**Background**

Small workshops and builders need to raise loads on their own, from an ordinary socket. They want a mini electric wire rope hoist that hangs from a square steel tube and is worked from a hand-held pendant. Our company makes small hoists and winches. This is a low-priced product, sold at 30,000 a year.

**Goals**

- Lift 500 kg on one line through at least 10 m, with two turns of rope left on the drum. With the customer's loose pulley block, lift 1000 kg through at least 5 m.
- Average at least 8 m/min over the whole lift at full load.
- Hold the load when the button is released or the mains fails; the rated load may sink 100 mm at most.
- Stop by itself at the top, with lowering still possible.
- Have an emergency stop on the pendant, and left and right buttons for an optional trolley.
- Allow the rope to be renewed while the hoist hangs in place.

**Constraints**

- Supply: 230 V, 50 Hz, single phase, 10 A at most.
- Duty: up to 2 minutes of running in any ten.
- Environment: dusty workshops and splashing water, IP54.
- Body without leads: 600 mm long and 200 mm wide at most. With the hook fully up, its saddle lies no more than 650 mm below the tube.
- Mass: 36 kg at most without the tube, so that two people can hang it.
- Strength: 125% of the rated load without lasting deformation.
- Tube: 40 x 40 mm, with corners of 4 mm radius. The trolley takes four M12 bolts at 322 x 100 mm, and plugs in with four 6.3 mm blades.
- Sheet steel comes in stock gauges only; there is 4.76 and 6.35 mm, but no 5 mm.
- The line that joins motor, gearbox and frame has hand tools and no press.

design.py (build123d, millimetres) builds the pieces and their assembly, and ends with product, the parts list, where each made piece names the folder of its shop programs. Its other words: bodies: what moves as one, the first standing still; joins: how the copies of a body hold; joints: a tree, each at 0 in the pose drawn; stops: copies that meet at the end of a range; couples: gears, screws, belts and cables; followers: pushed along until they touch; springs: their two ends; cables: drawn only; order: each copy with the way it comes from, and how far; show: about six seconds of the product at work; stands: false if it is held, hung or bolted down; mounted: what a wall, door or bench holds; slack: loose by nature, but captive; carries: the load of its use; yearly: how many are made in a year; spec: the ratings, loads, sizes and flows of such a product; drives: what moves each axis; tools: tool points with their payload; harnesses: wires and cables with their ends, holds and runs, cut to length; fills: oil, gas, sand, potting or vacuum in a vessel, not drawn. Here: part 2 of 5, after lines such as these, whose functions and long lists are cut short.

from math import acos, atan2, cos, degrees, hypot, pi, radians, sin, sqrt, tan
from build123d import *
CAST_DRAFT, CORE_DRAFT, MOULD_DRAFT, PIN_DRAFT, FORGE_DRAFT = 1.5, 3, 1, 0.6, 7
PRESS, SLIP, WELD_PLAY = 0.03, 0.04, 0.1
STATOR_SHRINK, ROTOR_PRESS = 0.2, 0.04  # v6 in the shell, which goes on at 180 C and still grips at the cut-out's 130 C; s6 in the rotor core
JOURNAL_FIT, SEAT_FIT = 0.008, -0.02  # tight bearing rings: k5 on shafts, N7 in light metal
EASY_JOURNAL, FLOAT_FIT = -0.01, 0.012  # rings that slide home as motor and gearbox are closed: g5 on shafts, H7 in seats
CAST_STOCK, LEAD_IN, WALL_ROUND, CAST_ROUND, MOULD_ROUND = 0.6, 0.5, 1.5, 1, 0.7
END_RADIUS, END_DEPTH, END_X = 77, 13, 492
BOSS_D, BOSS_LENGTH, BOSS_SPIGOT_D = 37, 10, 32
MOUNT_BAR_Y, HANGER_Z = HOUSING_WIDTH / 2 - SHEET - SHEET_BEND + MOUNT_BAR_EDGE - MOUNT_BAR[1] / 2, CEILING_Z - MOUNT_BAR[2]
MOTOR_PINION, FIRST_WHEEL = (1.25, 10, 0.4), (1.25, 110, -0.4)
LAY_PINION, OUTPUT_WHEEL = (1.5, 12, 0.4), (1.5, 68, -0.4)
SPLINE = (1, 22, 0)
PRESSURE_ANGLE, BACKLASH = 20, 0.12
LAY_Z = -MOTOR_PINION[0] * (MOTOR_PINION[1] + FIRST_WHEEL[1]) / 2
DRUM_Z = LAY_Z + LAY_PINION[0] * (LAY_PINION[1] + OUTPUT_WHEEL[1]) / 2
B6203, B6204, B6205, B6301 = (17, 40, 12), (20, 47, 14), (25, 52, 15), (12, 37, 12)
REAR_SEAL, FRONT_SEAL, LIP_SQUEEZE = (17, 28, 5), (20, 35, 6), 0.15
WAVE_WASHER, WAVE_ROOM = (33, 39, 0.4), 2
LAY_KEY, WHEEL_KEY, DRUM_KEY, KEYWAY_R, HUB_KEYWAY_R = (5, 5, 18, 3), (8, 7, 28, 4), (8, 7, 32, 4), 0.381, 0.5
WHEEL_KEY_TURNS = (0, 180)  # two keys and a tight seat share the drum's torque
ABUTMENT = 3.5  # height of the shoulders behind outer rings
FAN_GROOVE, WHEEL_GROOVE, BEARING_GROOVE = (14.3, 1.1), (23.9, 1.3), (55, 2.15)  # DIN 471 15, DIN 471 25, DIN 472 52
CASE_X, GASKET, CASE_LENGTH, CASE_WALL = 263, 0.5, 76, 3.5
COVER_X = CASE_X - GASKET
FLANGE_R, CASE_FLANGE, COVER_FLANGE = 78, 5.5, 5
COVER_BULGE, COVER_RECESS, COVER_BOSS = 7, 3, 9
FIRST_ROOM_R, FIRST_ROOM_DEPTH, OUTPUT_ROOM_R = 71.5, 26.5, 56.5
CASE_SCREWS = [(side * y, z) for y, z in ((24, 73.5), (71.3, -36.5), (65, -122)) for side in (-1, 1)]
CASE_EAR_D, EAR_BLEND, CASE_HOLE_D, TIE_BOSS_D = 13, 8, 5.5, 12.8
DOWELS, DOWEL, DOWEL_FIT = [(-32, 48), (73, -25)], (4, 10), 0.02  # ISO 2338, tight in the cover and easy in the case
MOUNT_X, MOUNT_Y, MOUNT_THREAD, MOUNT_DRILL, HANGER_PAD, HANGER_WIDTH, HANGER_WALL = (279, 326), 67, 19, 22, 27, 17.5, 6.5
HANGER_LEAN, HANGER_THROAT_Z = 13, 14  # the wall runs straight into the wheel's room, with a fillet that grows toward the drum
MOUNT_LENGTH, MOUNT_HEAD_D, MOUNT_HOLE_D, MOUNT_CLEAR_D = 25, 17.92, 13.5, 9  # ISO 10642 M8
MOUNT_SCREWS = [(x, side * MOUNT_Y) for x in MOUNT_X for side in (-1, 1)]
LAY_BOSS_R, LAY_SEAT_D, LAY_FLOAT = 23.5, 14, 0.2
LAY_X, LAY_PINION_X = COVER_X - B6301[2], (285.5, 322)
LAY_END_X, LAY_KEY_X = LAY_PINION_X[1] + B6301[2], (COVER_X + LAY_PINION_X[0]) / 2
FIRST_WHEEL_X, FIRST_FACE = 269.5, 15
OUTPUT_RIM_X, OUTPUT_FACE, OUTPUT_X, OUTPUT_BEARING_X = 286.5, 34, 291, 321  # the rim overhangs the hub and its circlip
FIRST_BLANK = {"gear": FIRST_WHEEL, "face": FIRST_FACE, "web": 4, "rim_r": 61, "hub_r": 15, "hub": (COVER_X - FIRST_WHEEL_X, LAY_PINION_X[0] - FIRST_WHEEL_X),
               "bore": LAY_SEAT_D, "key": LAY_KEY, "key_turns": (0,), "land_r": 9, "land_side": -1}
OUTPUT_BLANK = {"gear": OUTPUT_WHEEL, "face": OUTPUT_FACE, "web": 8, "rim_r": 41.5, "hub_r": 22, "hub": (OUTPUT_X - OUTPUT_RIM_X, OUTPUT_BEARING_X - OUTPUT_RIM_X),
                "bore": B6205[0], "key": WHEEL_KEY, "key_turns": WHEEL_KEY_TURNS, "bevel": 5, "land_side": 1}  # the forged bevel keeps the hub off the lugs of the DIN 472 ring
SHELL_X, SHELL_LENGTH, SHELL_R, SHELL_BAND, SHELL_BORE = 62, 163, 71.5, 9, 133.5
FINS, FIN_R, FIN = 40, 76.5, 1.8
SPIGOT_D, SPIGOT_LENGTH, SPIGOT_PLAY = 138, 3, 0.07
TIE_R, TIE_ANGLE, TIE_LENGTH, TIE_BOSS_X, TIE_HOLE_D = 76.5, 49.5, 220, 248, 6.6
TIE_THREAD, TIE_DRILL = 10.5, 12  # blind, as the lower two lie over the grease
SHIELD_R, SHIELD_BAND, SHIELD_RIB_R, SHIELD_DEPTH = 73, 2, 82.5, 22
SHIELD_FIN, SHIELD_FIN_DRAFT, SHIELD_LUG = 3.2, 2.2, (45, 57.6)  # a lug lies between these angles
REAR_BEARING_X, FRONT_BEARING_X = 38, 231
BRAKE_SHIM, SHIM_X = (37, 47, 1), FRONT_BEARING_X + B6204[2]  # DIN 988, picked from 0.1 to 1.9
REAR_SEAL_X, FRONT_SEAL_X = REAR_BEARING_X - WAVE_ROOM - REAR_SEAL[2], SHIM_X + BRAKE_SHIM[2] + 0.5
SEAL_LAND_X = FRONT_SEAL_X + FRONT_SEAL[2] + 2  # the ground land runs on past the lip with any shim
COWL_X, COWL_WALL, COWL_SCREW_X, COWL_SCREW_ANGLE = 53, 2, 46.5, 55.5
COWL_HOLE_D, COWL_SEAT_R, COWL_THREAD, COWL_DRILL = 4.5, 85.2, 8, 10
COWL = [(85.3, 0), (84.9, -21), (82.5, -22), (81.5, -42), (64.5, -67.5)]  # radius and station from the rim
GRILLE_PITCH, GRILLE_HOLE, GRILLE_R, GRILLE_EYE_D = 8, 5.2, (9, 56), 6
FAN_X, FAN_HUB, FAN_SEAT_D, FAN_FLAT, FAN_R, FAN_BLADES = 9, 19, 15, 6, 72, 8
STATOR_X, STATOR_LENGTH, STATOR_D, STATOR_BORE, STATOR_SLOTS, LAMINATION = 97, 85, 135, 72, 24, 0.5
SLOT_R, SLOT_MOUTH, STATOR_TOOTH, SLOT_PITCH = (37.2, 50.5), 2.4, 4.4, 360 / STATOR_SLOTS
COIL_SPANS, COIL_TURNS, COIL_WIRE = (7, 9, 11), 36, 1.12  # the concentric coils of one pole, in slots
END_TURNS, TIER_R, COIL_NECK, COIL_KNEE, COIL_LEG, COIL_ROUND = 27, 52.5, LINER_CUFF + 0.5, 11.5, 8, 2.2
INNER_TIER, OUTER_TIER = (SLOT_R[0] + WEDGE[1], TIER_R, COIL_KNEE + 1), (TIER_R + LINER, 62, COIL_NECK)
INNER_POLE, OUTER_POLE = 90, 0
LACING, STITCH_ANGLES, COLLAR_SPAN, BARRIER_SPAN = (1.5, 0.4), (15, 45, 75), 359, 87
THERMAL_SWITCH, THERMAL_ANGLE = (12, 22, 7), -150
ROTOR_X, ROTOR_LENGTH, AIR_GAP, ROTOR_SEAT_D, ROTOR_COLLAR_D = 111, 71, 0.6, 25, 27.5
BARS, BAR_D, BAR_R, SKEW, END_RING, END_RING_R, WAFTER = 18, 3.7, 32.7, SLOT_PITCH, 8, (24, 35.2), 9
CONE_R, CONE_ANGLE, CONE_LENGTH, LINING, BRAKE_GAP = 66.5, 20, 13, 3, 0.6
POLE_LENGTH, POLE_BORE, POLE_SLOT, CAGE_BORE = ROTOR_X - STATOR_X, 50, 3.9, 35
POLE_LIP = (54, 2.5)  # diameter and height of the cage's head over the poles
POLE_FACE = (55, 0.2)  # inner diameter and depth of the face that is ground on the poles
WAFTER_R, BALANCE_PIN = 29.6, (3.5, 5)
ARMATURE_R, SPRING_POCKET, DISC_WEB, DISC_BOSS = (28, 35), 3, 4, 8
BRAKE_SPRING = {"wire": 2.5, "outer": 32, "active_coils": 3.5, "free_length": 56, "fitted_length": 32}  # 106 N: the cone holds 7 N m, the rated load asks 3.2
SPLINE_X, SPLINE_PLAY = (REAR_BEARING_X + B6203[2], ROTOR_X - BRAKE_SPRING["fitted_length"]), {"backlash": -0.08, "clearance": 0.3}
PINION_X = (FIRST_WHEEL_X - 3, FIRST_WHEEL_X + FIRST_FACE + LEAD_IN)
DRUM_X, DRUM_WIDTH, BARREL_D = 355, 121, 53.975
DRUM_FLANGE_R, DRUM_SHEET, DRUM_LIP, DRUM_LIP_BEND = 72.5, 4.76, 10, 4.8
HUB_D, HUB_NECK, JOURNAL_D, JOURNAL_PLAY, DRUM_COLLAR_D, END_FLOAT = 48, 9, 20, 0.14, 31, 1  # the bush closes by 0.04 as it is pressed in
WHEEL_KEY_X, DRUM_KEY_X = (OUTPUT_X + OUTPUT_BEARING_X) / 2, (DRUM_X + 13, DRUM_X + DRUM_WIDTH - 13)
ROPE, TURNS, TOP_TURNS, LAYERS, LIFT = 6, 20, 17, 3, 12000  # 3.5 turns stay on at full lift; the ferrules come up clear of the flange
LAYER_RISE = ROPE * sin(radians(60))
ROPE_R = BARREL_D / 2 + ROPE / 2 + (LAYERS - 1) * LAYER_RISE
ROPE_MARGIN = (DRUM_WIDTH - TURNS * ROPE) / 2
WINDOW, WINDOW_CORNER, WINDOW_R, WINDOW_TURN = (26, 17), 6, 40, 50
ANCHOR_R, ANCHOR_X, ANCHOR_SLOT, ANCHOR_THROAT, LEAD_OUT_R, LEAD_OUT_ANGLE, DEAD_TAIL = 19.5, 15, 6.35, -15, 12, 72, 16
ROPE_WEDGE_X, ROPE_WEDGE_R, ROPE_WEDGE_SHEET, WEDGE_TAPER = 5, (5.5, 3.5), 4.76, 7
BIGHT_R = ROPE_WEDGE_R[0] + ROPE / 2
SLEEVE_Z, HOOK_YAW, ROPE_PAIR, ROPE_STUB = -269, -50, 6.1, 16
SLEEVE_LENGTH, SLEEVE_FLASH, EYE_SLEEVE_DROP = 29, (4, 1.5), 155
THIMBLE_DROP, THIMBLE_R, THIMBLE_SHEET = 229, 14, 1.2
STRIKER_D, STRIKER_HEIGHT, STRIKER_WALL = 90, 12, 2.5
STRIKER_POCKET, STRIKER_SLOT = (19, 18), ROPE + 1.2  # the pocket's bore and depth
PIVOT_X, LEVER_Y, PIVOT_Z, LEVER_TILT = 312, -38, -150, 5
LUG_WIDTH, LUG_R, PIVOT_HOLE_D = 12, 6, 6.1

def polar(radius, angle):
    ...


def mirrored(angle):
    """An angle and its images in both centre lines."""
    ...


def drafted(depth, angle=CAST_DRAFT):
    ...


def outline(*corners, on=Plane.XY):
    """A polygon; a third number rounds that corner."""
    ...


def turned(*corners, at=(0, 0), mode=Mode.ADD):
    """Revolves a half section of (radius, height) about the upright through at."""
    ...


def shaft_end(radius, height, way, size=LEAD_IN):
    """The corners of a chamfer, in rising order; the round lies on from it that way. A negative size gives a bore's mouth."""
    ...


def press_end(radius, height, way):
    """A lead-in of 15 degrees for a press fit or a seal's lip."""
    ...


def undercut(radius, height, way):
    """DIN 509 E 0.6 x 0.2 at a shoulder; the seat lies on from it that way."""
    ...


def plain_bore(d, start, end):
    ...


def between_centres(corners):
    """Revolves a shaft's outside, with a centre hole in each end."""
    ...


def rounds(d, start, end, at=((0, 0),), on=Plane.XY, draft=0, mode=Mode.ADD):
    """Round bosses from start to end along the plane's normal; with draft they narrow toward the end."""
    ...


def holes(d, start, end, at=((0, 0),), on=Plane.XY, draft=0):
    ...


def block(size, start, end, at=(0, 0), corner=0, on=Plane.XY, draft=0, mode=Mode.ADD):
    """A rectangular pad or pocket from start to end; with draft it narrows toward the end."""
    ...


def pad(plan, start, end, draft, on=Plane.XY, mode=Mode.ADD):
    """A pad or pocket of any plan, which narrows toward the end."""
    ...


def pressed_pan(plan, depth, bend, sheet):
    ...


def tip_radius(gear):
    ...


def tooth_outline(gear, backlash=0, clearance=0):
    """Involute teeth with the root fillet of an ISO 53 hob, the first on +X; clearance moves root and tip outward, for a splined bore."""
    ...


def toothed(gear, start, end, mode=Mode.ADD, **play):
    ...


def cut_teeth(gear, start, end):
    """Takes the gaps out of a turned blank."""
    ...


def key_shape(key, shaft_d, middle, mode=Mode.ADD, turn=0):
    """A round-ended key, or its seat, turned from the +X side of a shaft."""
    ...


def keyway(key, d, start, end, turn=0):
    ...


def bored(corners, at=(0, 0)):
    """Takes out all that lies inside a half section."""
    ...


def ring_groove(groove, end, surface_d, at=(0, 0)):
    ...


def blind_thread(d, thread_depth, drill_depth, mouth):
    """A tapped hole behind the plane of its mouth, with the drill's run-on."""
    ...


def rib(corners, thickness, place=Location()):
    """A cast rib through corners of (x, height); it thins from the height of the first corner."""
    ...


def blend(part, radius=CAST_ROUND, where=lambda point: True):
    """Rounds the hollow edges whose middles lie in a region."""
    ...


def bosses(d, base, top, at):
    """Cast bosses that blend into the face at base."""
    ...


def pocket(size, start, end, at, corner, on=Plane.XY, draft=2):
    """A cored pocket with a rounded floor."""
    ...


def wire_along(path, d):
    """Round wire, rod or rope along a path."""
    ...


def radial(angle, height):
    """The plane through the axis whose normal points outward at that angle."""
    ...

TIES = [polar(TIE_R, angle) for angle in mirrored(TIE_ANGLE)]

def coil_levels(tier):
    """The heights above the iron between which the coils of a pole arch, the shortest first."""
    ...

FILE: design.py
def make_lacing():
    """Tape stitched round both tiers between the coils' legs, and led on along the top"""
    (width, tape), (inner, parting, _), outer = LACING, INNER_TIER, OUTER_TIER[1]
    with BuildPart() as lacing:
        for angle in (mirror for angle in STITCH_ANGLES for mirror in mirrored(angle)):
            inside, outside = [coil_levels(tier)[sum(span * SLOT_PITCH / 2 < abs((angle - pole + 90) % 180 - 90) for span in COIL_SPANS)]
                               for tier, pole in ((INNER_TIER, INNER_POLE), (OUTER_TIER, OUTER_POLE))]
            bundle = outline((inner, END_TURNS, COIL_ROUND), (inner, inside, COIL_ROUND), (parting, min(outside, INNER_TIER[2]), 0.5),
                             (outer, outside, COIL_ROUND), (outer, END_TURNS, COIL_ROUND)).wire()
            stitch = Plane.XZ.rotated((0, 0, angle)) * Face(bundle.offset_2d(tape), [bundle])
            extrude(stitch, width / 2, both=True)
        add(Pos(0, 0, END_TURNS) * make_ring(inner + parting - width, inner + parting + width, tape))
    return lacing.part


def make_thermal_switch():
    """Sleeved bimetal cut-out on the end turns; it is the star point, and parts the windings from the supply and from each other"""
    with BuildPart() as switch:
        block(THERMAL_SWITCH[:2], 0, THERMAL_SWITCH[2])
        fillet(switch.edges().filter_by(Axis.Y), 1.2)
    return switch.part


def rotor_bars(mode):
    for k in range(BARS):
        section = Face(Wire.make_circle(BAR_D / 2, Plane((*polar(BAR_R, 360 * k / BARS), 0))))
        add(Solid.extrude_linear_with_rotation(section, (0, 0, 0), (0, 0, ROTOR_LENGTH), SKEW), mode=mode)


def rotor_stack(outside_d):
    with BuildSketch() as lamination:
        Circle(outside_d / 2)
    with BuildPart() as core:
        extrude(lamination.sketch, ROTOR_LENGTH)
        holes(ROTOR_SEAT_D, 0, ROTOR_LENGTH)
        rotor_bars(Mode.SUBTRACT)
    return core.part


def make_rotor_core():
    return rotor_stack(STATOR_BORE - 2 * AIR_GAP)


def pole_gaps():
    """The bore and the slots between the poles."""
    with BuildSketch() as gaps:
        Circle(POLE_BORE / 2)
        with PolarLocations(POLE_BORE / 2, BARS):
            SlotCenterToCenter(2 * BAR_R - POLE_BORE, POLE_SLOT)
        fillet([corner for corner in gaps.vertices() if abs(hypot(corner.X, corner.Y) - POLE_BORE / 2) < 0.001], CAST_ROUND)
    return gaps.sketch


def pole_stack(outside_d):
    gaps = pole_gaps()
    with BuildPart() as stack:
        rounds(outside_d, 0, POLE_LENGTH)
        extrude(gaps, POLE_LENGTH, dir=(0, 0, 1), mode=Mode.SUBTRACT)
    return stack.part


def make_pole_stack():
    """Rotor teeth without a yoke: the flux that enters them has to cross the brake gap, and returns through the armature"""
    with BuildPart() as poles:
        add(pole_stack(STATOR_BORE - 2 * AIR_GAP))
        add(make_ring(POLE_FACE[0], STATOR_BORE, POLE_FACE[1]), mode=Mode.SUBTRACT)
    return poles.part


def cage_casting():
    """Bars and end rings, die-cast through core and pole stack; the rear ring lies under the poles, so that it does not screen them, and its head
    laps over their roots and rivets the stack to the core. Wafters stir the air, and the pins between them take balancing washers."""
    (inner, outer), top, gaps = END_RING_R, ROTOR_LENGTH + END_RING, pole_gaps()
    lip, head = POLE_LIP[0] / 2, -POLE_LENGTH - POLE_LIP[1]
    with BuildPart() as cage:
        extrude(gaps, POLE_LENGTH, dir=(0, 0, -1))
        turned((0, -POLE_LENGTH), (lip, -POLE_LENGTH), (lip - 0.3, head, 0.8), (0, head))
        holes(CAGE_BORE, head, 0, draft=CORE_DRAFT)
        turned((inner, ROTOR_LENGTH), (outer, ROTOR_LENGTH), (outer - 0.5, top, 1), (inner + 0.5, top, 1))
        for k in range(0, BARS, 2):
            block((8, 3), top, top + WAFTER, at=(WAFTER_R, 0), corner=1.2, on=Plane.XY.rotated((0, 0, 360 * k / BARS)), draft=CORE_DRAFT)
        rounds(BALANCE_PIN[0], top, top + BALANCE_PIN[1], [polar(WAFTER_R, 360 * k / BARS) for k in range(1, BARS, 2)], draft=CORE_DRAFT)
        rotor_bars(Mode.ADD)
    return cage.part


def make_rotor_cage():
    """The bars' ends are ground flush with the pole face."""
    with BuildPart() as cage:
        add(cage_casting())
        add(Pos(0, 0, -POLE_LENGTH) * make_ring(POLE_FACE[0], STATOR_BORE, POLE_FACE[1]), mode=Mode.SUBTRACT)
    return cage.part


def rotor_shaft_section():
    """Fan seat, rear journal, brake spline, core seat, collar, front journal and pinion, with a neck for each hob to run out in; heights are stations."""
    fan, rear, seat, front = (FAN_SEAT_D - SLIP) / 2, (B6203[0] + JOURNAL_FIT) / 2, (ROTOR_SEAT_D + ROTOR_PRESS) / 2, (B6204[0] + JOURNAL_FIT) / 2
    spline, pinion, collar, guide = tip_radius(SPLINE), tip_radius(MOTOR_PINION), ROTOR_COLLAR_D / 2, ROTOR_SEAT_D / 2 - 0.1
    waist, neck = spline - 2.35 * SPLINE[0], pinion - 2.35 * MOTOR_PINION[0]
    step, stop = FAN_X + FAN_HUB, ROTOR_X + ROTOR_LENGTH
    return [*shaft_end(fan, FAN_X - 4, 1), (fan, step), *press_end(rear, step, 1), *undercut(rear, SPLINE_X[0], -1), *shaft_end(spline, SPLINE_X[0], 1),
            (spline, SPLINE_X[1] - 3), (waist, SPLINE_X[1], 1), (waist, SPLINE_X[1] + 10, 3), (guide, SPLINE_X[1] + 16), (guide, ROTOR_X - 2), (seat, ROTOR_X),
            *undercut(seat, stop, -1), *shaft_end(collar, stop, 1, 0.3), *shaft_end(collar, FRONT_BEARING_X, -1), *undercut(front, FRONT_BEARING_X, 1),
            *press_end(front, SEAL_LAND_X, -1), (neck, SEAL_LAND_X, 2), (neck, PINION_X[0], 1.5), (pinion, FIRST_WHEEL_X), *shaft_end(pinion, PINION_X[1], -1)]


def make_rotor_shaft():
    with BuildPart() as shaft:
        between_centres(rotor_shaft_section())
        ring_groove(FAN_GROOVE, FAN_X, FAN_SEAT_D)
        cut_teeth(SPLINE, *SPLINE_X)
        cut_teeth(MOTOR_PINION, *PINION_X)
        block((6, FAN_SEAT_D), 0, FAN_X + FAN_HUB, at=(FAN_FLAT + 3, 0), mode=Mode.SUBTRACT)
    return shaft.part


def cone_radius(depth):
    """The brake cone in the rear shield, at a depth behind the shell."""
    return CONE_R - drafted(depth, CONE_ANGLE)


def disc_hollow(stock=0):
    """The forged hollow in the brake disc's back, from boss to rim."""
    floor, rim = -DISC_WEB / 2, cone_radius(CONE_LENGTH) - LINING - 5.5
    return [(19 - drafted(DISC_BOSS + stock + floor, FORGE_DRAFT), -DISC_BOSS - stock), (19, floor, 3), (rim, floor, 3),
            (rim + drafted(CONE_LENGTH + stock + floor, FORGE_DRAFT), -CONE_LENGTH - stock)]


def armature_hollow(stock=0):
    """The forged hollow round the spring, from its mouth."""
    mouth, floor = STATOR_X + POLE_FACE[1] - BRAKE_GAP - SHELL_X, SPLINE_X[1] + SPRING_POCKET - SHELL_X
    return [(ARMATURE_R[0] + drafted(stock, FORGE_DRAFT), mouth + stock), (ARMATURE_R[0] - drafted(mouth - floor, FORGE_DRAFT), floor, 3)]


def brake_disc_section():
    """Cone, armature and bore, each from its outer end; origin on the shell's rear face."""
    ((_, nose), (_, floor, _)), seat = armature_hollow(), SPLINE_X[1] - SHELL_X
    large, small, pocket = cone_radius(0) - LINING, cone_radius(CONE_LENGTH) - LINING, BRAKE_SPRING["outer"] / 2 + 1
    pilot = tip_radius(SPLINE) - 2 * SPLINE[0]
    cone = [(small, -CONE_LENGTH), (large, 0), (large, DISC_WEB / 2)]
    armature = [*shaft_end(ARMATURE_R[1], nose, -1, 0.3)[::-1], (ARMATURE_R[1], DISC_WEB / 2, 3), (large, DISC_WEB / 2)]
    bore = [*shaft_end(pocket, floor, -1, -LEAD_IN)[::-1], (pocket, seat), (pilot, seat), *shaft_end(pilot, -DISC_BOSS, 1, -1)[::-1]]
    return cone, armature, bore


def make_brake_disc():
    """Armature and brake cone in one: its cup faces the rotor's poles, whose flux draws it out of the rear shield."""
    cone, armature, bore = brake_disc_section()
    with BuildPart() as disc:
        turned(*disc_hollow(), *cone, *armature[-2::-1], *armature_hollow(), *bore)
        toothed(SPLINE, -DISC_BOSS, SPLINE_X[1] - SHELL_X, Mode.SUBTRACT, **SPLINE_PLAY)
    return disc.part


def make_brake_lining():
    large, small = cone_radius(1), cone_radius(CONE_LENGTH)
    with BuildPart() as lining:
        turned((large, -1), (large - LINING, -1), (small - LINING, -CONE_LENGTH), (small, -CONE_LENGTH))
    return lining.part


def spigot_section(face, way, rim):
    """The turned step that centres an end shield in the shell, from its tip."""
    return [*shaft_end((SPIGOT_D - SPIGOT_PLAY) / 2, face + way * SPIGOT_LENGTH, -way)[::-way], ((SPIGOT_D - SPIGOT_PLAY) / 2, face), (rim + 1, face)]


def turn_spigot(face, way, rim):
    step = spigot_section(face, way, rim)
    tip = step[0][1]
    turned((0, tip), *step, (rim + 1, tip + way), (0, tip + way), mode=Mode.SUBTRACT)


def shield_bores():
    """The brake cone, and the seats of the 6203, its wave washer and the seal, each from its mouth."""
    seat, seal, run_out = (B6203[1] + FLOAT_FIT) / 2, REAR_SEAL[1] / 2, CONE_LENGTH + 3
    mouth, floor, lip = REAR_BEARING_X + B6203[2] - SHELL_X, REAR_BEARING_X - WAVE_ROOM - SHELL_X, REAR_SEAL_X - SHELL_X
    cone = [(CONE_R, SPIGOT_LENGTH), (CONE_R, 0), (cone_radius(run_out), -run_out), (cone_radius(run_out) - 1.5, -run_out)]
    return cone, [(seat + LEAD_IN, mouth), (seat, mouth - LEAD_IN), (seat, floor), (seal + 0.3, floor), (seal, floor - 0.8), (seal, lip), (seal - 3, lip), (seal - 3, lip - 1.5)]


def shield_gap(start, end, outside):
    """The room between two fins at those angles, from the cone's wall out to further corners of (radius, height)."""
    with BuildPart() as gap:
        extrude(outline((62, -SHIELD_DEPTH - 4), *outside, on=Plane.XZ), SHIELD_R, both=True)
        for side in (-1, 1):
            split(bisect_by=Plane(Rot(0, 0, side * (end - start) / 2) * Pos(0, -side * SHIELD_FIN / 2, -SHIELD_BAND) * Rot(side * (90 + SHIELD_FIN_DRAFT), 0, 0)))
        fillet([edge for edge in gap.edges().filter_by(Axis.Y, reverse=True) if edge.center().X < SHIELD_R + 2 and edge.center().Z > -SHIELD_DEPTH], CAST_ROUND)
    return Rot(0, 0, (start + end) / 2) * gap.part


def rear_shield_casting():
    """Finned dish with four lugs for tie bolts and cowl screws; origin on the shell's rear face."""
    stock, (_, seats) = CAST_STOCK, shield_bores()
    (_, mouth), _, (seat, floor), _, _, (seal, lip), (eye, _), (_, back) = seats
    tip, spigot, pitch = SPIGOT_LENGTH + stock, SPIGOT_D / 2 + stock, 360 // FINS
    gaps = [(max(start, SHIELD_LUG[1]) if start > SHIELD_LUG[0] else start, start + pitch) for start in range(0, 90, pitch) if start != SHIELD_LUG[0]]
    air_way, pocket = [(90, -SHIELD_DEPTH - 4), (90, 1), (SHIELD_R + 5.5, 1), (69.5, -5.5, 4)], [(70.3, -SHIELD_DEPTH - 4), (69.3, -4, 1.2)]
    quarter = [shield_gap(*SHIELD_LUG, pocket), *[shield_gap(*gap, air_way) for gap in gaps]]
    with BuildPart() as shield:
        turned((0, tip), (spigot, tip), (spigot + 0.2, stock, 0.8), (SHIELD_R - 0.1, stock), (SHIELD_R, -SHIELD_BAND, 0.8), (SHIELD_RIB_R + 0.25, -SHIELD_BAND), (SHIELD_RIB_R - 0.1, -SHIELD_DEPTH),
               (66, -SHIELD_DEPTH), (25, -SHIELD_DEPTH - 3, 2), (24, floor - 3, 3), (18.5, floor - 3, 1), (18, back, 1.2), (0, back))
        bored([(CONE_R - stock + 0.2, tip), (CONE_R - stock, 0), (cone_radius(19) - stock, -19, 2), (24.9, -21, 1.5), (24.4, mouth, 1), (seat - stock + 0.2, mouth),
               (seat - stock - 0.2, floor + stock, 0.8), (seal - stock + 0.1, floor + stock), (seal - stock - 0.1, lip + stock, 0.8), (eye - stock, lip + stock), (eye - stock - 0.1, back)])
        for k in range(8):
            rib([(23, -22), (54, -22), (54, -19.5), (23, mouth - 1.5)], 2.8, Rot(0, 0, 45 * k + 22.5))
        blend(shield.part)
        add([Rot(0, 0, turn) * way for room in quarter for way in (room, room.mirror(Plane.XZ)) for turn in (0, 180)], mode=Mode.SUBTRACT)
        holes(TIE_HOLE_D - 0.6, -SHIELD_DEPTH, -SHIELD_BAND, TIES, draft=CAST_DRAFT)
    return shield.part


def make_rear_shield():
    with BuildPart() as shield:
        add(rear_shield_casting(), clean=False)
        turn_spigot(0, 1, SHIELD_R)
        cone, seats = shield_bores()
        turned(*cone, (cone[-1][0], SPIGOT_LENGTH), mode=Mode.SUBTRACT)
        bored(seats)
        holes(TIE_HOLE_D, 0, -SHIELD_DEPTH, TIES)
        for angle in mirrored(COWL_SCREW_ANGLE):
            blind_thread(4, COWL_THREAD, COWL_DRILL, radial(angle, COWL_SCREW_X - SHELL_X).offset(SHIELD_RIB_R))
    return shield.part


def make_fan():
    """Radial blades, so that it blows in both senses; a flat in the bore drives it."""
    plate = FAN_HUB - 2.2
    with BuildPart() as blade:
        block((FAN_R - 7.5, 2.2), FAN_HUB, -10, at=((FAN_R + 7.5) / 2, 0), draft=0.7)
    with BuildPart() as fan:
        rounds(20.6, plate, 0, draft=MOULD_DRAFT)
        block((6, FAN_SEAT_D), 0, plate, at=(FAN_FLAT + 5.5, 0), draft=MOULD_DRAFT, mode=Mode.SUBTRACT)
        with BuildPart():
            with PolarLocations(0, FAN_BLADES):
                add(blade.part)
            turned((0, 2), (15, 2, 3), (26, -10), (FAN_R - 10, -10), (FAN_R - 1, 4), (FAN_R - 0.5, FAN_HUB), (0, FAN_HUB), mode=Mode.INTERSECT)
        rounds(92, FAN_HUB, plate, draft=MOULD_DRAFT)
        blend(fan.part, MOULD_ROUND)
        with BuildSketch(Plane.XY.offset(FAN_HUB / 2)):
            Circle((FAN_SEAT_D - SLIP) / 2)
            with Locations((FAN_FLAT + 2, 0)):
                Rectangle(4, FAN_SEAT_D, mode=Mode.SUBTRACT)
        extrude(amount=FAN_HUB / 2, both=True, taper=-0.6, mode=Mode.SUBTRACT)
    return fan.part


def cowl_inside():
    rim, step, neck, knee, end = COWL
    return [(0, end[1] + COWL_WALL), (end[0] - 1, end[1] + COWL_WALL, 1), (knee[0] - COWL_WALL, knee[1] + 0.6, 4),
            (neck[0] - COWL_WALL, neck[1] + 1.2, 2), (step[0] - COWL_WALL, step[1] + 1.2, 0.8), (rim[0] - COWL_WALL, 0)]


def cowl_moulding():
    """Stepped cup with a diagonal grille; origin at the rim."""
    rim, step, neck, knee, end = COWL
    reach = int(GRILLE_R[1] / GRILLE_PITCH)
    grid = [Vector(i, j) * GRILLE_PITCH for i in range(-reach, reach + 1) for j in range(-reach, reach + 1)]
    with BuildPart() as cowl:
        turned(rim, (*step, 1.5), (*neck, 0.8), (*knee, 6), (*end, 3), (0, end[1]), *cowl_inside())
        holes(GRILLE_EYE_D, end[1], end[1] + COWL_WALL)
        with BuildSketch(Plane.XY.offset(end[1]).rotated((0, 0, 45))):
            with Locations(*[cell for cell in grid if GRILLE_R[0] < cell.length < GRILLE_R[1]]):
                RectangleRounded(GRILLE_HOLE, GRILLE_HOLE, MOULD_ROUND)
        extrude(amount=COWL_WALL, clean=False, mode=Mode.SUBTRACT)
    return cowl.part


def make_fan_cowl():
    with BuildPart() as cowl:
        add(cowl_moulding(), clean=False)
        with Locations(*[radial(angle, COWL_SCREW_X - COWL_X).offset(COWL_SEAT_R) for angle in mirrored(COWL_SCREW_ANGLE)]):
            Hole(COWL_HOLE_D / 2, 2 * COWL_WALL)
    return cowl.part


# ---------------------------------------------------------------- gearbox

def joint_flange(start, end, draft=0):
    """The outline that cover, gasket and case share, with ears for the screws and the upper tie bolts."""
    with BuildSketch() as plan:
        with Locations((0, LAY_Z / 2)):
            SlotCenterToCenter(-LAY_Z, 2 * FLANGE_R, rotation=90)
        with Locations(*[Pos(x, y) * Rot(0, 0, degrees(atan2(LAY_Z / 2 - y, -x))) for x, y in (*CASE_SCREWS[:2], *CASE_SCREWS[4:], *TIES[:2])]):
            Circle(CASE_EAR_D / 2)
        fillet([corner for corner in plan.vertices() if abs(corner.X) < FLANGE_R - 1], EAR_BLEND)
    with BuildPart() as flange:
        extrude(plan.sketch, abs(end - start), dir=(0, 0, 1))
    plate = flange.part.solid()
    add(Pos(0, 0, start) * Rot(0, 180 * (end < start), 0) * (plate.draft(plate.faces().filter_by(Axis.Z, reverse=True), Plane.XY, draft) if draft else plate))


def lay_seat(mouth, floor, fit):
    """A blind 6301 seat from its mouth, relieved behind the inner ring."""
    seat, way = (B6301[1] + fit) / 2, 1 if floor > mouth else -1
    relief = B6301[1] / 2 - ABUTMENT
    return [(seat + LEAD_IN, mouth), (seat, mouth + way * LEAD_IN), (seat, floor), (relief, floor)]


def lay_seat_core(mouth, floor):
    seat, way = B6301[1] / 2 - CAST_STOCK, 1 if floor > mouth else -1
    relief, ledge = B6301[1] / 2 - ABUTMENT, floor - way * CAST_STOCK
    bored([(seat + 0.2, mouth), (seat - 0.2, ledge, 0.8), (relief, ledge), (relief - 0.2, floor + way * 1.5, 1)], (0, LAY_Z))


def face_off(level, way, on=Plane.XY):
    """Mills the stock off a casting."""
    block((6 * FLANGE_R,) * 2, level, level + 2 * way * CAST_STOCK, on=on, mode=Mode.SUBTRACT)


def cover_seats():
    """The seats of the 6204 with its shim, and of the seal, from the motor's side."""
    seat, relief, seal = (B6204[1] + FLOAT_FIT) / 2, B6204[1] / 2 - ABUTMENT, FRONT_SEAL[1] / 2
    mouth, step = FRONT_BEARING_X - COVER_X, FRONT_SEAL_X - COVER_X
    floor, lip = mouth + B6204[2] + BRAKE_SHIM[2], step + FRONT_SEAL[2]
    return [(seat + LEAD_IN, mouth), (seat, mouth + LEAD_IN), (seat, floor), (relief, floor), (relief, step), (seal + LEAD_IN, step), (seal, step + LEAD_IN), (seal, lip), (seal - 3, lip)]


def front_cover_casting():
    """Closes motor and gearbox; origin on the motor axis, at the joint."""
    stock, lay, floor, bulge = CAST_STOCK, (0, LAY_Z), -COVER_FLANGE, -COVER_BULGE
    (_, mouth), _, (seat, ledge), _, _, _, _, (seal, lip), (eye, _) = cover_seats()
    rim, spigot = SHELL_X + SHELL_LENGTH - COVER_X - stock, SPIGOT_D / 2 + stock
    tip, dome, tie = rim - SPIGOT_LENGTH, -B6301[2] - 5, TIE_BOSS_X - COVER_X
    with BuildPart() as cover:
        joint_flange(stock, floor, CAST_DRAFT)
        turned((0, -1), (FIRST_ROOM_R + 2, -1), (FIRST_ROOM_R + 2, floor), (FIRST_ROOM_R + 1, floor, 2), (FIRST_ROOM_R - 1, bulge, 3), (0, bulge), at=lay)
        turned((0, floor), (LAY_BOSS_R + 3, floor), (LAY_BOSS_R + 3, bulge), (LAY_BOSS_R, bulge, 2), (LAY_BOSS_R - 0.5, dome, 3), (0, dome), at=lay)
        turned((SHELL_R + 0.7, -1), (SHELL_R, rim), (spigot + 0.2, rim, 0.8), (spigot, tip), (CONE_R + 0.5, tip), (CONE_R - 0.5, -1))
        turned((0, -1), (29, -1), (27.8, mouth, 1), (0, mouth))
        blend(cover.part, WALL_ROUND)
        for angle in (30, 90, 150, 225, 315):
            rib([(26, -4), (CONE_R + 1.5, -4), (CONE_R + 1.5, -14), (26, mouth + 3)], 3.4, Rot(0, 0, angle))
        blend(cover.part)
        turned((FIRST_ROOM_R - 3, stock), (FIRST_ROOM_R - 4, -COVER_RECESS, 1.5), (LAY_BOSS_R, -COVER_RECESS, 1.5), (LAY_BOSS_R - 0.5, stock), at=lay, mode=Mode.SUBTRACT)
        rounds(CASE_EAR_D, stock, tie, TIES[:2], draft=CAST_DRAFT)
        bosses(TIE_BOSS_D, bulge, tie, TIES[2:])
        bosses(TIE_BOSS_D, -COVER_RECESS, stock, TIES[2:])
        bosses(10.5, floor, -COVER_BOSS, CASE_SCREWS)
        bored([(seat - stock + 0.2, mouth), (seat - stock - 0.2, ledge - stock, 0.8), (seal - stock + 0.1, ledge - stock), (seal - stock - 0.1, lip - stock, 0.8),
               (eye + 0.1, lip - stock), (eye, lip + 2), (seal + 3, lip + 2, 1), (seal + 3.3, ledge + 3.5, 1.5), (seat + 1.3, ledge + 3.5, 1.5), (seat + 2, stock)])
        lay_seat_core(stock, -B6301[2] - LAY_FLOAT)
        holes(4.4, tie, tie + TIE_THREAD, TIES, draft=2)
    return cover.part


def make_front_cover():
    with BuildPart() as cover:
        add(front_cover_casting(), clean=False)
        face_off(0, 1)
        turn_spigot(SHELL_X + SHELL_LENGTH - COVER_X, -1, SHELL_R)
        bored(cover_seats())
        bored(lay_seat(0, -B6301[2] - LAY_FLOAT, FLOAT_FIT), (0, LAY_Z))
        for place in TIES:
            blind_thread(6, TIE_THREAD, TIE_DRILL, Plane((*place, TIE_BOSS_X - COVER_X), z_dir=(0, 0, -1)))
        holes(5, 0, -COVER_BOSS, CASE_SCREWS)
        holes(DOWEL[0] - DOWEL_FIT, 0, -COVER_BOSS, DOWELS)
    return cover.part


def make_gasket():
    with BuildPart() as gasket:
        joint_flange(0, GASKET)
        holes(2 * FIRST_ROOM_R, 0, GASKET, [(0, LAY_Z)])
        holes(2 * OUTPUT_ROOM_R, 0, GASKET, [(0, DRUM_Z)])
        holes(CASE_HOLE_D, 0, GASKET, CASE_SCREWS)
        holes(DOWEL[0] + 1, 0, GASKET, DOWELS)
    return gasket.part


def output_seat():
    """The 6205 seat, from the gear room out through the wall."""
    seat, eye, mouth, floor = (B6205[1] + SEAT_FIT) / 2, B6205[1] / 2 - ABUTMENT, OUTPUT_BEARING_X - CASE_X - 4.5, OUTPUT_BEARING_X - CASE_X + B6205[2]
    return [(seat + LEAD_IN, mouth), (seat, mouth + LEAD_IN), (seat, floor), (eye, floor)]


HANGER_TOP = Plane((0, HANGER_Z, 0), (0, 0, 1), (0, 1, 0))  # in the gear case: x along the axis, y across
HANGER_HOLES = [(x - CASE_X, y) for x, y in MOUNT_SCREWS]


def rib_pockets(crest, floor):
    """The hollows between the ribs round the 6205's hub"""
    hub, wall, taper = 31.7, OUTPUT_ROOM_R - drafted(crest) - 1.2, drafted(floor - crest, CORE_DRAFT)
    with BuildPart() as pockets:
        turned((hub, crest), (wall, crest), (wall - taper, floor), (hub + taper, floor))
        for angle in range(0, 181, 60):
            block((wall, 4.2), floor, crest, at=(wall, 0), on=Plane.XY.rotated((0, 0, angle)), draft=CORE_DRAFT, mode=Mode.SUBTRACT)
        holes(2 * LAY_BOSS_R - 1, floor, crest, [(0, LAY_Z - DRUM_Z)], draft=CORE_DRAFT)
    return [Pos(0, DRUM_Z) * hollow.fillet(WALL_ROUND, [edge for edge in hollow.edges() if edge.center().Z > crest + 1]) for hollow in pockets.solids()]


def hanger_section(side, level):
    """A wall that leans out from the output wheel's room, so that its pad loads the housing close to the side"""
    less, room, top, lean = drafted(level, MOULD_DRAFT), OUTPUT_ROOM_R + CASE_WALL, HANGER_Z + CAST_STOCK, tan(radians(HANGER_LEAN))
    pad_half, wall_half, under = HANGER_WIDTH / 2 - less, HANGER_WALL / 2 - less, HANGER_Z - HANGER_PAD + less
    face, neck, middle, throat = room - 0.3 - drafted(level), under - 2, MOUNT_Y + lean * less, HANGER_THROAT_Z - 2 * less
    knee, back = neck - (middle + wall_half - face) / lean, middle - wall_half - lean * (neck - throat)
    outer, inner = [[foot, (middle + way * wall_half, neck, 2), (MOUNT_Y + way * pad_half, under + 1.5, 3), (MOUNT_Y + way * pad_half, top)]
                    for way, foot in ((1, (face, knee, 8)), (-1, (back, throat, WALL_ROUND + 2 * less)))]
    corners = [(face, DRUM_Z), *outer, *inner[::-1], (back - 8, throat), (back - 8, DRUM_Z)]
    return outline(*[(side * x, *rest) for x, *rest in corners], on=Plane.XY.offset(level))


def gear_case_casting():
    """Two wheel rooms, two hangers and the lever's lug; origin on the motor axis, at the joint."""
    stock, lay, drum = CAST_STOCK, (0, LAY_Z), (0, DRUM_Z)
    first, first_end, output, floor = FIRST_ROOM_R + CASE_WALL, FIRST_ROOM_DEPTH + CASE_WALL, OUTPUT_ROOM_R + CASE_WALL, CASE_LENGTH - CASE_WALL
    (_, mouth), _, (seat, ledge), (eye, _) = output_seat()
    crest, pivot = LAY_PINION_X[1] - CASE_X, PIVOT_X - CASE_X
    with BuildPart() as case:
        block((2 * MOUNT_Y - 3, 44), -stock, CASE_FLANGE, at=(0, HANGER_Z - 22.5), draft=CAST_DRAFT)
        joint_flange(-stock, CASE_FLANGE, CAST_DRAFT)
        for radius, end, centre in ((first, first_end, lay), (output, CASE_LENGTH, drum), (LAY_BOSS_R + drafted(CASE_LENGTH), CASE_LENGTH, lay)):
            turned((0, 0), (radius, 0), (radius - drafted(end), end, 4), (0, end), at=centre)
        blend(case.part, WALL_ROUND)
        for side in (-1, 1):
            rib([(DRUM_Z + output - 6, 1), (HANGER_Z - 2.5, 1), (HANGER_Z - 3.5, CASE_FLANGE + 3), (DRUM_Z + output - 6, 62)], 4, Pos(side * 12, 0) * Rot(0, 0, 90))
        blend(case.part)
        for side in (-1, 1):
            loft([hanger_section(side, level) for level in (-stock, CASE_LENGTH - 4.5)], ruled=True)
        blend(case.part, where=lambda point: point.Z < CASE_LENGTH - 5)
        with BuildPart():
            block((LUG_WIDTH + 1, 60), -stock, pivot + LUG_R, at=(LEVER_Y, PIVOT_Z), draft=0.6)
            extrude(outline((PIVOT_Z - LUG_R, -stock), (PIVOT_Z + 25, -stock), (PIVOT_Z + 24, first_end + 2.5, 1.2), (PIVOT_Z + 7, first_end + 2.5, 3), (PIVOT_Z + LUG_R, pivot + LUG_R, 5),
                            (PIVOT_Z - LUG_R + 0.6, pivot + LUG_R, 5), on=Plane.YZ.offset(LEVER_Y)), LUG_WIDTH, both=True, mode=Mode.INTERSECT)
        blend(case.part, where=lambda point: point.Y < LAY_Z)
        pocket((7, 12), -stock, first_end - 3, (LEVER_Y, PIVOT_Z + 3), 3, draft=CAST_DRAFT)
        lug_back = Plane.YZ.offset(LEVER_Y + LUG_WIDTH / 2)
        pocket((6.5, 11), 1, 3.5 - LUG_WIDTH, (PIVOT_Z + 0.5, first_end + 7), 2, lug_back, CORE_DRAFT)
        holes(PIVOT_HOLE_D - 0.8, 1, -LUG_WIDTH - 1, [(PIVOT_Z, pivot)], lug_back, CAST_DRAFT)
        for side in (-1, 1):
            for start, end in ((CASE_X + 3, MOUNT_X[0] - 7), (MOUNT_X[0] + 7, MOUNT_X[1] - 7)):
                pocket((end - start, 10.5), stock, 3 - HANGER_PAD, ((start + end) / 2 - CASE_X, side * MOUNT_Y), 2.2, HANGER_TOP)
        holes(6.4, stock, -MOUNT_DRILL, HANGER_HOLES, HANGER_TOP, CAST_DRAFT)
        bored([(OUTPUT_ROOM_R, -stock), (OUTPUT_ROOM_R - drafted(crest), crest, CAST_ROUND), (30.5, crest, CAST_ROUND), (30.3, mouth, 1), (seat - stock + 0.25, mouth),
               (seat - stock - 0.25, ledge - stock, 0.8), (eye + 0.1, ledge - stock), (eye - 0.1, CASE_LENGTH)], drum)
        add(rib_pockets(crest, floor), mode=Mode.SUBTRACT)
        bored([(FIRST_ROOM_R, -stock), (FIRST_ROOM_R - drafted(FIRST_ROOM_DEPTH), FIRST_ROOM_DEPTH, 1.5), (21.5, FIRST_ROOM_DEPTH, 1.5), (20.5, crest, CAST_ROUND), (18, crest)], lay)
        lay_seat_core(crest, LAY_END_X - CASE_X)
    return case.part


def make_gear_case():
    with BuildPart() as case:
        add(gear_case_casting(), clean=False)
        face_off(0, -1)
        face_off(0, 1, HANGER_TOP)
        bored(lay_seat(LAY_PINION_X[1] - CASE_X, LAY_END_X - CASE_X, SEAT_FIT), (0, LAY_Z))
        bored(output_seat(), (0, DRUM_Z))
        ring_groove(BEARING_GROOVE, OUTPUT_BEARING_X - CASE_X, B6205[1] - 1, (0, DRUM_Z))
        holes(CASE_HOLE_D, 0, CASE_FLANGE, CASE_SCREWS)
        holes(DOWEL[0] + DOWEL_FIT, 0, CASE_FLANGE, DOWELS)
        for place in HANGER_HOLES:
            blind_thread(8, MOUNT_THREAD, MOUNT_DRILL, HANGER_TOP.shift_origin(HANGER_TOP.from_local_coords(place)))
        holes(MOUNT_CLEAR_D, 0, -MOUNT_CLEAR_D / 4, HANGER_HOLES, HANGER_TOP, 45)
        holes(PIVOT_HOLE_D, LEVER_Y - LUG_WIDTH, LEVER_Y + LUG_WIDTH, [(PIVOT_Z, PIVOT_X - CASE_X)], Plane.YZ)
    return case.part

def layshaft_section():
    """Tight journal, wheel seat, pinion, and a journal that slides into its bearing behind the output wheel; heights are stations."""
    journal, easy, seat, tip = (B6301[0] + JOURNAL_FIT) / 2, (B6301[0] + EASY_JOURNAL) / 2, (LAY_SEAT_D + PRESS) / 2, tip_radius(LAY_PINION)
    start, end = LAY_PINION_X
    return [*press_end(journal, LAY_X, 1), *undercut(journal, COVER_X + LEAD_IN, -1), *press_end(seat, COVER_X + LEAD_IN, 1), *undercut(seat, start, -1),
            *shaft_end(tip, start, 1), *shaft_end(tip, end, -1, 1.5), *undercut(easy, end, 1), *press_end(easy, LAY_END_X, -1)]


def make_layshaft():
    with BuildPart() as shaft:
        between_centres(layshaft_section())
        cut_teeth(LAY_PINION, LAY_PINION_X[0] - 1, LAY_PINION_X[1])
        key_shape(LAY_KEY, LAY_SEAT_D, LAY_KEY_X, Mode.SUBTRACT)
    return shaft.part


def wheel_hollow(blank, way, stock=0):
    """The forged hollow on one side of a wheel, from hub to rim."""
    web, hub_end, face = (blank["face"] + way * blank["web"]) / 2, blank["hub"][way > 0] + way * stock, blank["face"] * (way > 0) + way * stock
    bevel = blank["bevel"] + stock if "bevel" in blank and way == blank["land_side"] else 0
    edge = blank["hub_r"] - drafted(abs(hub_end - web) - bevel, FORGE_DRAFT)
    hub = [(edge - bevel, hub_end), (edge, hub_end - way * bevel, 3)] if bevel else [(edge, hub_end)]
    return [*hub, (blank["hub_r"], web, 3), (blank["rim_r"], web, 3), (blank["rim_r"] + drafted(abs(face - web), FORGE_DRAFT), face)]


def wheel_land(blank):
    way = blank["land_side"]
    end = blank["hub"][way > 0]
    return [(blank["land_r"], end), (blank["land_r"] + 1, end - way), (blank["hub_r"], end - way)]


def gear_wheel(blank):
    """Origin on the rim's face toward the motor."""
    rim = blank["rim_r"] + 2
    with BuildPart() as body:
        turned(*wheel_hollow(blank, -1), (rim, 0), (rim, blank["face"]), *wheel_hollow(blank, 1)[::-1], *plain_bore(blank["bore"], *blank["hub"])[::-1])
        if "land_r" in blank:
            land = wheel_land(blank)
            turned(*land, (blank["hub_r"], land[0][1]), mode=Mode.SUBTRACT)
        for turn in blank["key_turns"]:
            keyway(blank["key"], blank["bore"], *blank["hub"], turn)
        extrude(Face(tooth_outline(blank["gear"], BACKLASH), [Wire.make_circle(rim)]), blank["face"], dir=(0, 0, 1))
    return body.part


def make_first_wheel():
    return gear_wheel(FIRST_BLANK)


def make_output_wheel():
    return gear_wheel(OUTPUT_BLANK)


# ---------------------------------------------------------------- drum and rope

def drum_shaft_section():
    """One seat for wheel and 6205, collar, drum seat and journal; heights are stations."""
    seat, slip, journal, collar = (B6205[0] + JOURNAL_FIT) / 2, (B6205[0] - SLIP) / 2, (JOURNAL_D - JOURNAL_PLAY) / 2, DRUM_COLLAR_D / 2
    start, end, shoulder = OUTPUT_BEARING_X + B6205[2], DRUM_X - HUB_NECK, DRUM_X + DRUM_WIDTH + HUB_NECK - 0.5
    return [*shaft_end(slip, OUTPUT_X - 4, 1), (slip, OUTPUT_X + 1), (seat, OUTPUT_X + 2), *undercut(seat, start, -1), *shaft_end(collar, start, 1, 0.3),
            *shaft_end(collar, end, -1), (slip, end, 0.6), *shaft_end(slip, shoulder, -1, 1), *undercut(journal, shoulder, 1), *press_end(journal, END_X + BOSS_LENGTH, -1)]


def make_drum_shaft():
    with BuildPart() as shaft:
        between_centres(drum_shaft_section())
        ring_groove(WHEEL_GROOVE, OUTPUT_X, B6205[0])
        for turn in WHEEL_KEY_TURNS:
            key_shape(WHEEL_KEY, B6205[0], WHEEL_KEY_X, Mode.SUBTRACT, turn)
        for x in DRUM_KEY_X:
            key_shape(DRUM_KEY, B6205[0], x, Mode.SUBTRACT)
    return shaft.part


def drum_barrel_section():
    """Outside and bore, with a neck for each flange; origin on the first shoulder."""
    neck, barrel, end = HUB_D / 2, BARREL_D / 2, DRUM_WIDTH + HUB_NECK
    outside = [*shaft_end(neck, -HUB_NECK, 1), (neck, 0), (barrel, 0), (barrel, DRUM_WIDTH), (neck, DRUM_WIDTH), *shaft_end(neck, end, -1)]
    return outside, plain_bore(B6205[0], -HUB_NECK, end)


# The slot's middle plane: the rope pulls toward -X, its loaded leg lies on the -Y side, along the first flange, and Z points to the drum's axis
ANCHOR = Plane((-ANCHOR_R, 0, ANCHOR_X), (0, *polar(1, WEDGE_TAPER)), (1, 0, 0))


def anchor_side(x):
    """How far the centre of each round end lies from the slot's middle."""
    return (BIGHT_R - (ANCHOR_SLOT - ROPE) / 2) / cos(radians(WEDGE_TAPER)) + drafted(x - ROPE_WEDGE_X, WEDGE_TAPER)


def anchor_slot():
    """The taper, its straight throat, and the groove that leads the loaded leg round onto the barrel"""
    throat, bend = anchor_side(ANCHOR_THROAT), LEAD_OUT_R + ANCHOR_SLOT / 2
    with BuildPart() as slot:
        for x, side in ((BARREL_D / 2, anchor_side(BARREL_D / 2)), (ANCHOR_THROAT, throat), (-BARREL_D / 2, throat)):
            with BuildSketch(Plane.YZ.offset(x)):
                SlotCenterToCenter(2 * side, ANCHOR_SLOT)
        loft(ruled=True)
    with BuildPart() as groove:
        with BuildSketch(Plane.YZ.offset(ANCHOR_THROAT)):
            with Locations((-throat, 0)):
                Circle(ANCHOR_SLOT / 2)
        revolve(axis=Axis((ANCHOR_THROAT, 0, bend), (0, 1, 0)), revolution_arc=LEAD_OUT_ANGLE)
    return [Location(ANCHOR) * cut.part for cut in (slot, groove)]


def make_drum_barrel():
    """Thick-walled, as three loaded layers of rope squeeze it with 53 MPa."""
    outside, bore = drum_barrel_section()
    with BuildPart() as barrel:
        turned(*outside, *bore[::-1])
        keyway(DRUM_KEY, B6205[0], -HUB_NECK, DRUM_WIDTH + HUB_NECK)
        for cut in anchor_slot():
            add(cut, mode=Mode.SUBTRACT)
    return barrel.part


def drum_flange_pan():
    with BuildSketch() as plan:
        Circle(DRUM_FLANGE_R)
    return plan.sketch, DRUM_LIP, DRUM_LIP_BEND, DRUM_SHEET


def make_drum_flange():
    """Pressed dish, its lip turned away from the rope, with a window beside the layers. Origin on the rope side."""
    with BuildPart() as flange:
        pressed_pan(*drum_flange_pan())
        holes(HUB_D + WELD_PLAY, 0, -DRUM_SHEET)
        block(WINDOW, 0, -DRUM_SHEET, at=(0, WINDOW_R), corner=WINDOW_CORNER, on=Plane.XY.rotated((0, 0, WINDOW_TURN)), mode=Mode.SUBTRACT)
    return flange.part


def make_rope_wedge():
    """The rope's own pull draws it into the slot, where it jams both legs; a drift through the throat frees it"""
    head, tip = ROPE_WEDGE_R
    length = (head - tip) / sin(radians(WEDGE_TAPER))
    back = [Vector(*polar(head, side * (90 + WEDGE_TAPER))) for side in (-1, 0, 1)]
    nose = [Vector(-length, 0) + Vector(*polar(tip, 180 + side * (90 - WEDGE_TAPER))) for side in (-1, 0, 1)]
    with BuildPart() as wedge:
        with BuildSketch():
            with BuildLine():
                for end, other in ((back, nose), (nose, back)):
                    ThreePointArc(*end)
                    Line(end[-1], other[0])
            make_face()
        extrude(amount=ROPE_WEDGE_SHEET)
    return wedge.part


def rope_tail():
    """The tail's centre line: out of the first layer, down the groove, through the slot, round the wedge and back."""
    bend, throat = LEAD_OUT_R, Vector(ANCHOR_THROAT - ANCHOR_SLOT / 2, -anchor_side(ANCHOR_THROAT))
    bight = [Vector(ROPE_WEDGE_X, 0) + Vector(*polar(BIGHT_R, side * (90 + WEDGE_TAPER))) for side in (-1, 0, 1)]
    knee = Vector(bight[0].X - (throat.Y - bight[0].Y) / tan(radians(WEDGE_TAPER)), throat.Y)
    with BuildLine() as path:
        ThreePointArc(*[throat + Vector(-out, 0, bend - down) for down, out in (polar(bend, angle) for angle in (90, 45, 0))])
        FilletPolyline(throat, knee, bight[0], radius=LEAD_OUT_R)
        ThreePointArc(*bight)
        Line(bight[-1], bight[-1] - Vector(*polar(DEAD_TAIL, WEDGE_TAPER)))
    return Location(ANCHOR) * path.wire()


def make_wound_rope():
    """The close layers as one solid, and the anchored tail"""
    ends, tail = [ROPE_MARGIN + k * ROPE for k in range(TURNS + 1)], rope_tail()
    top, under = ROPE_R + 0.5, ROPE_R + 0.5 - LAYER_RISE
    with BuildPart() as rope:
        with BuildSketch(Plane.XZ):
            with BuildLine():
                for k, (start, end) in enumerate(zip(ends, ends[1:])):
                    valley = top if k < TOP_TURNS else under
                    ThreePointArc((valley, start), (valley - 0.5 + ROPE / 2, (start + end) / 2), (valley, end))
                Line((top, ends[TOP_TURNS]), (under, ends[TOP_TURNS]))
                FilletPolyline((under, ends[-1]), (BARREL_D / 2, ends[-1]), (BARREL_D / 2, ends[0]), (top, ends[0]), radius=ROPE / 2)
            make_face()
        revolve(axis=Axis.Z)
        wire_along(tail, ROPE)
    return rope.part


# ---------------------------------------------------------------- hook end

def eye_legs():
    """Where the rope leaves the sleeve and where it meets the thimble's round, on the +X side."""
    throat = Vector(ROPE_PAIR / 2, -EYE_SLEEVE_DROP - SLEEVE_LENGTH - 3)
    apart = throat - Vector(0, -THIMBLE_DROP)
    meets = degrees(atan2(apart.Y, apart.X) - acos(THIMBLE_R / apart.length))
    return throat, Vector(0, -THIMBLE_DROP) + Vector(*polar(THIMBLE_R, meets))


def make_rope_eye():
    """The rope's free end: down round the thimble and back up beside itself."""
    throat, meets = eye_legs()
    with BuildLine(Plane.XZ) as path:
        FilletPolyline((-throat.X, ROPE_STUB), (-throat.X, throat.Y), (-meets.X, meets.Y), radius=15)
        ThreePointArc((-meets.X, meets.Y), (0, -THIMBLE_DROP - THIMBLE_R), (meets.X, meets.Y))
        FilletPolyline((meets.X, meets.Y), (throat.X, throat.Y), (throat.X, 11), radius=15)
    with BuildPart() as eye:
        wire_along(path.wire(), ROPE)
    return eye.part


def make_thimble():
    throat, meets = eye_legs()
    tip = throat + (meets - throat) * 0.13
    with BuildLine(Plane.XZ) as path:
        Line((-tip.X, tip.Y), (-meets.X, meets.Y))
        ThreePointArc((-meets.X, meets.Y), (0, -THIMBLE_DROP - THIMBLE_R), (meets.X, meets.Y))
        Line((meets.X, meets.Y), (tip.X, tip.Y))
    with BuildPart() as thimble:
        with BuildSketch(Plane((-tip.X, 0, tip.Y), (0, 1, 0), (tip.X - meets.X, 0, meets.Y - tip.Y))):
            Circle(ROPE / 2 + THIMBLE_SHEET)
            Circle(ROPE / 2, mode=Mode.SUBTRACT)
            Rectangle(2 * ROPE, ROPE, align=(Align.CENTER, Align.MAX), mode=Mode.SUBTRACT)
        sweep(path=path.wire())
    return thimble.part


def make_eye_sleeve():
    """Oval aluminium ferrule as swaged and trimmed."""
    with BuildPart() as sleeve:
        with BuildSketch():
            SlotCenterToCenter(ROPE_PAIR, 2 * ROPE)
        extrude(amount=-SLEEVE_LENGTH)
        fillet(sleeve.edges().filter_by(Plane.XY), 1)
        holes(ROPE, 0, -SLEEVE_LENGTH, [(-ROPE_PAIR / 2, 0), (ROPE_PAIR / 2, 0)])
    return sleeve.part


def make_stop_sleeve():
    """The same ferrule with the dies' flash left on."""
    with BuildPart() as sleeve:
        add(make_eye_sleeve())
        for side in (-1, 1):
            block(SLEEVE_FLASH, 0, -SLEEVE_LENGTH, at=(side * (ROPE_PAIR / 2 + ROPE), 0))
    return sleeve.part


def make_striker():
    """Disc that lifts the limit loop, cored and ribbed from below; its hub takes in the buffer spring. Origin on the spring's seat."""
    rim, wall, skirt = STRIKER_D / 2, STRIKER_WALL, STRIKER_WALL - STRIKER_HEIGHT
    pocket, depth = STRIKER_POCKET[0] / 2, STRIKER_POCKET[1]
    with BuildSketch() as ropes:
        SlotCenterToCenter(ROPE_PAIR, STRIKER_SLOT)
    with BuildPart() as striker:
        turned((0, 0), (pocket, 0, MOULD_ROUND), (pocket + 0.3, -depth), (pocket + wall - 0.3, -depth), (pocket + wall, 0), (rim - wall - 0.2, 0), (rim - wall, skirt), (rim, skirt),
               (rim - 0.3, wall, wall), (0, wall))
        pad(ropes.sketch, wall, 0, CORE_DRAFT, mode=Mode.SUBTRACT)
        for k in range(8):
            block((rim - pocket - wall, 1.5), 0.5, skirt + 1, at=((rim + pocket) / 2, 0), on=Plane.XY.rotated((0, 0, 45 * k + 22.5)), draft=MOULD_DRAFT)
        blend(striker.part, MOULD_ROUND)
    return striker.part
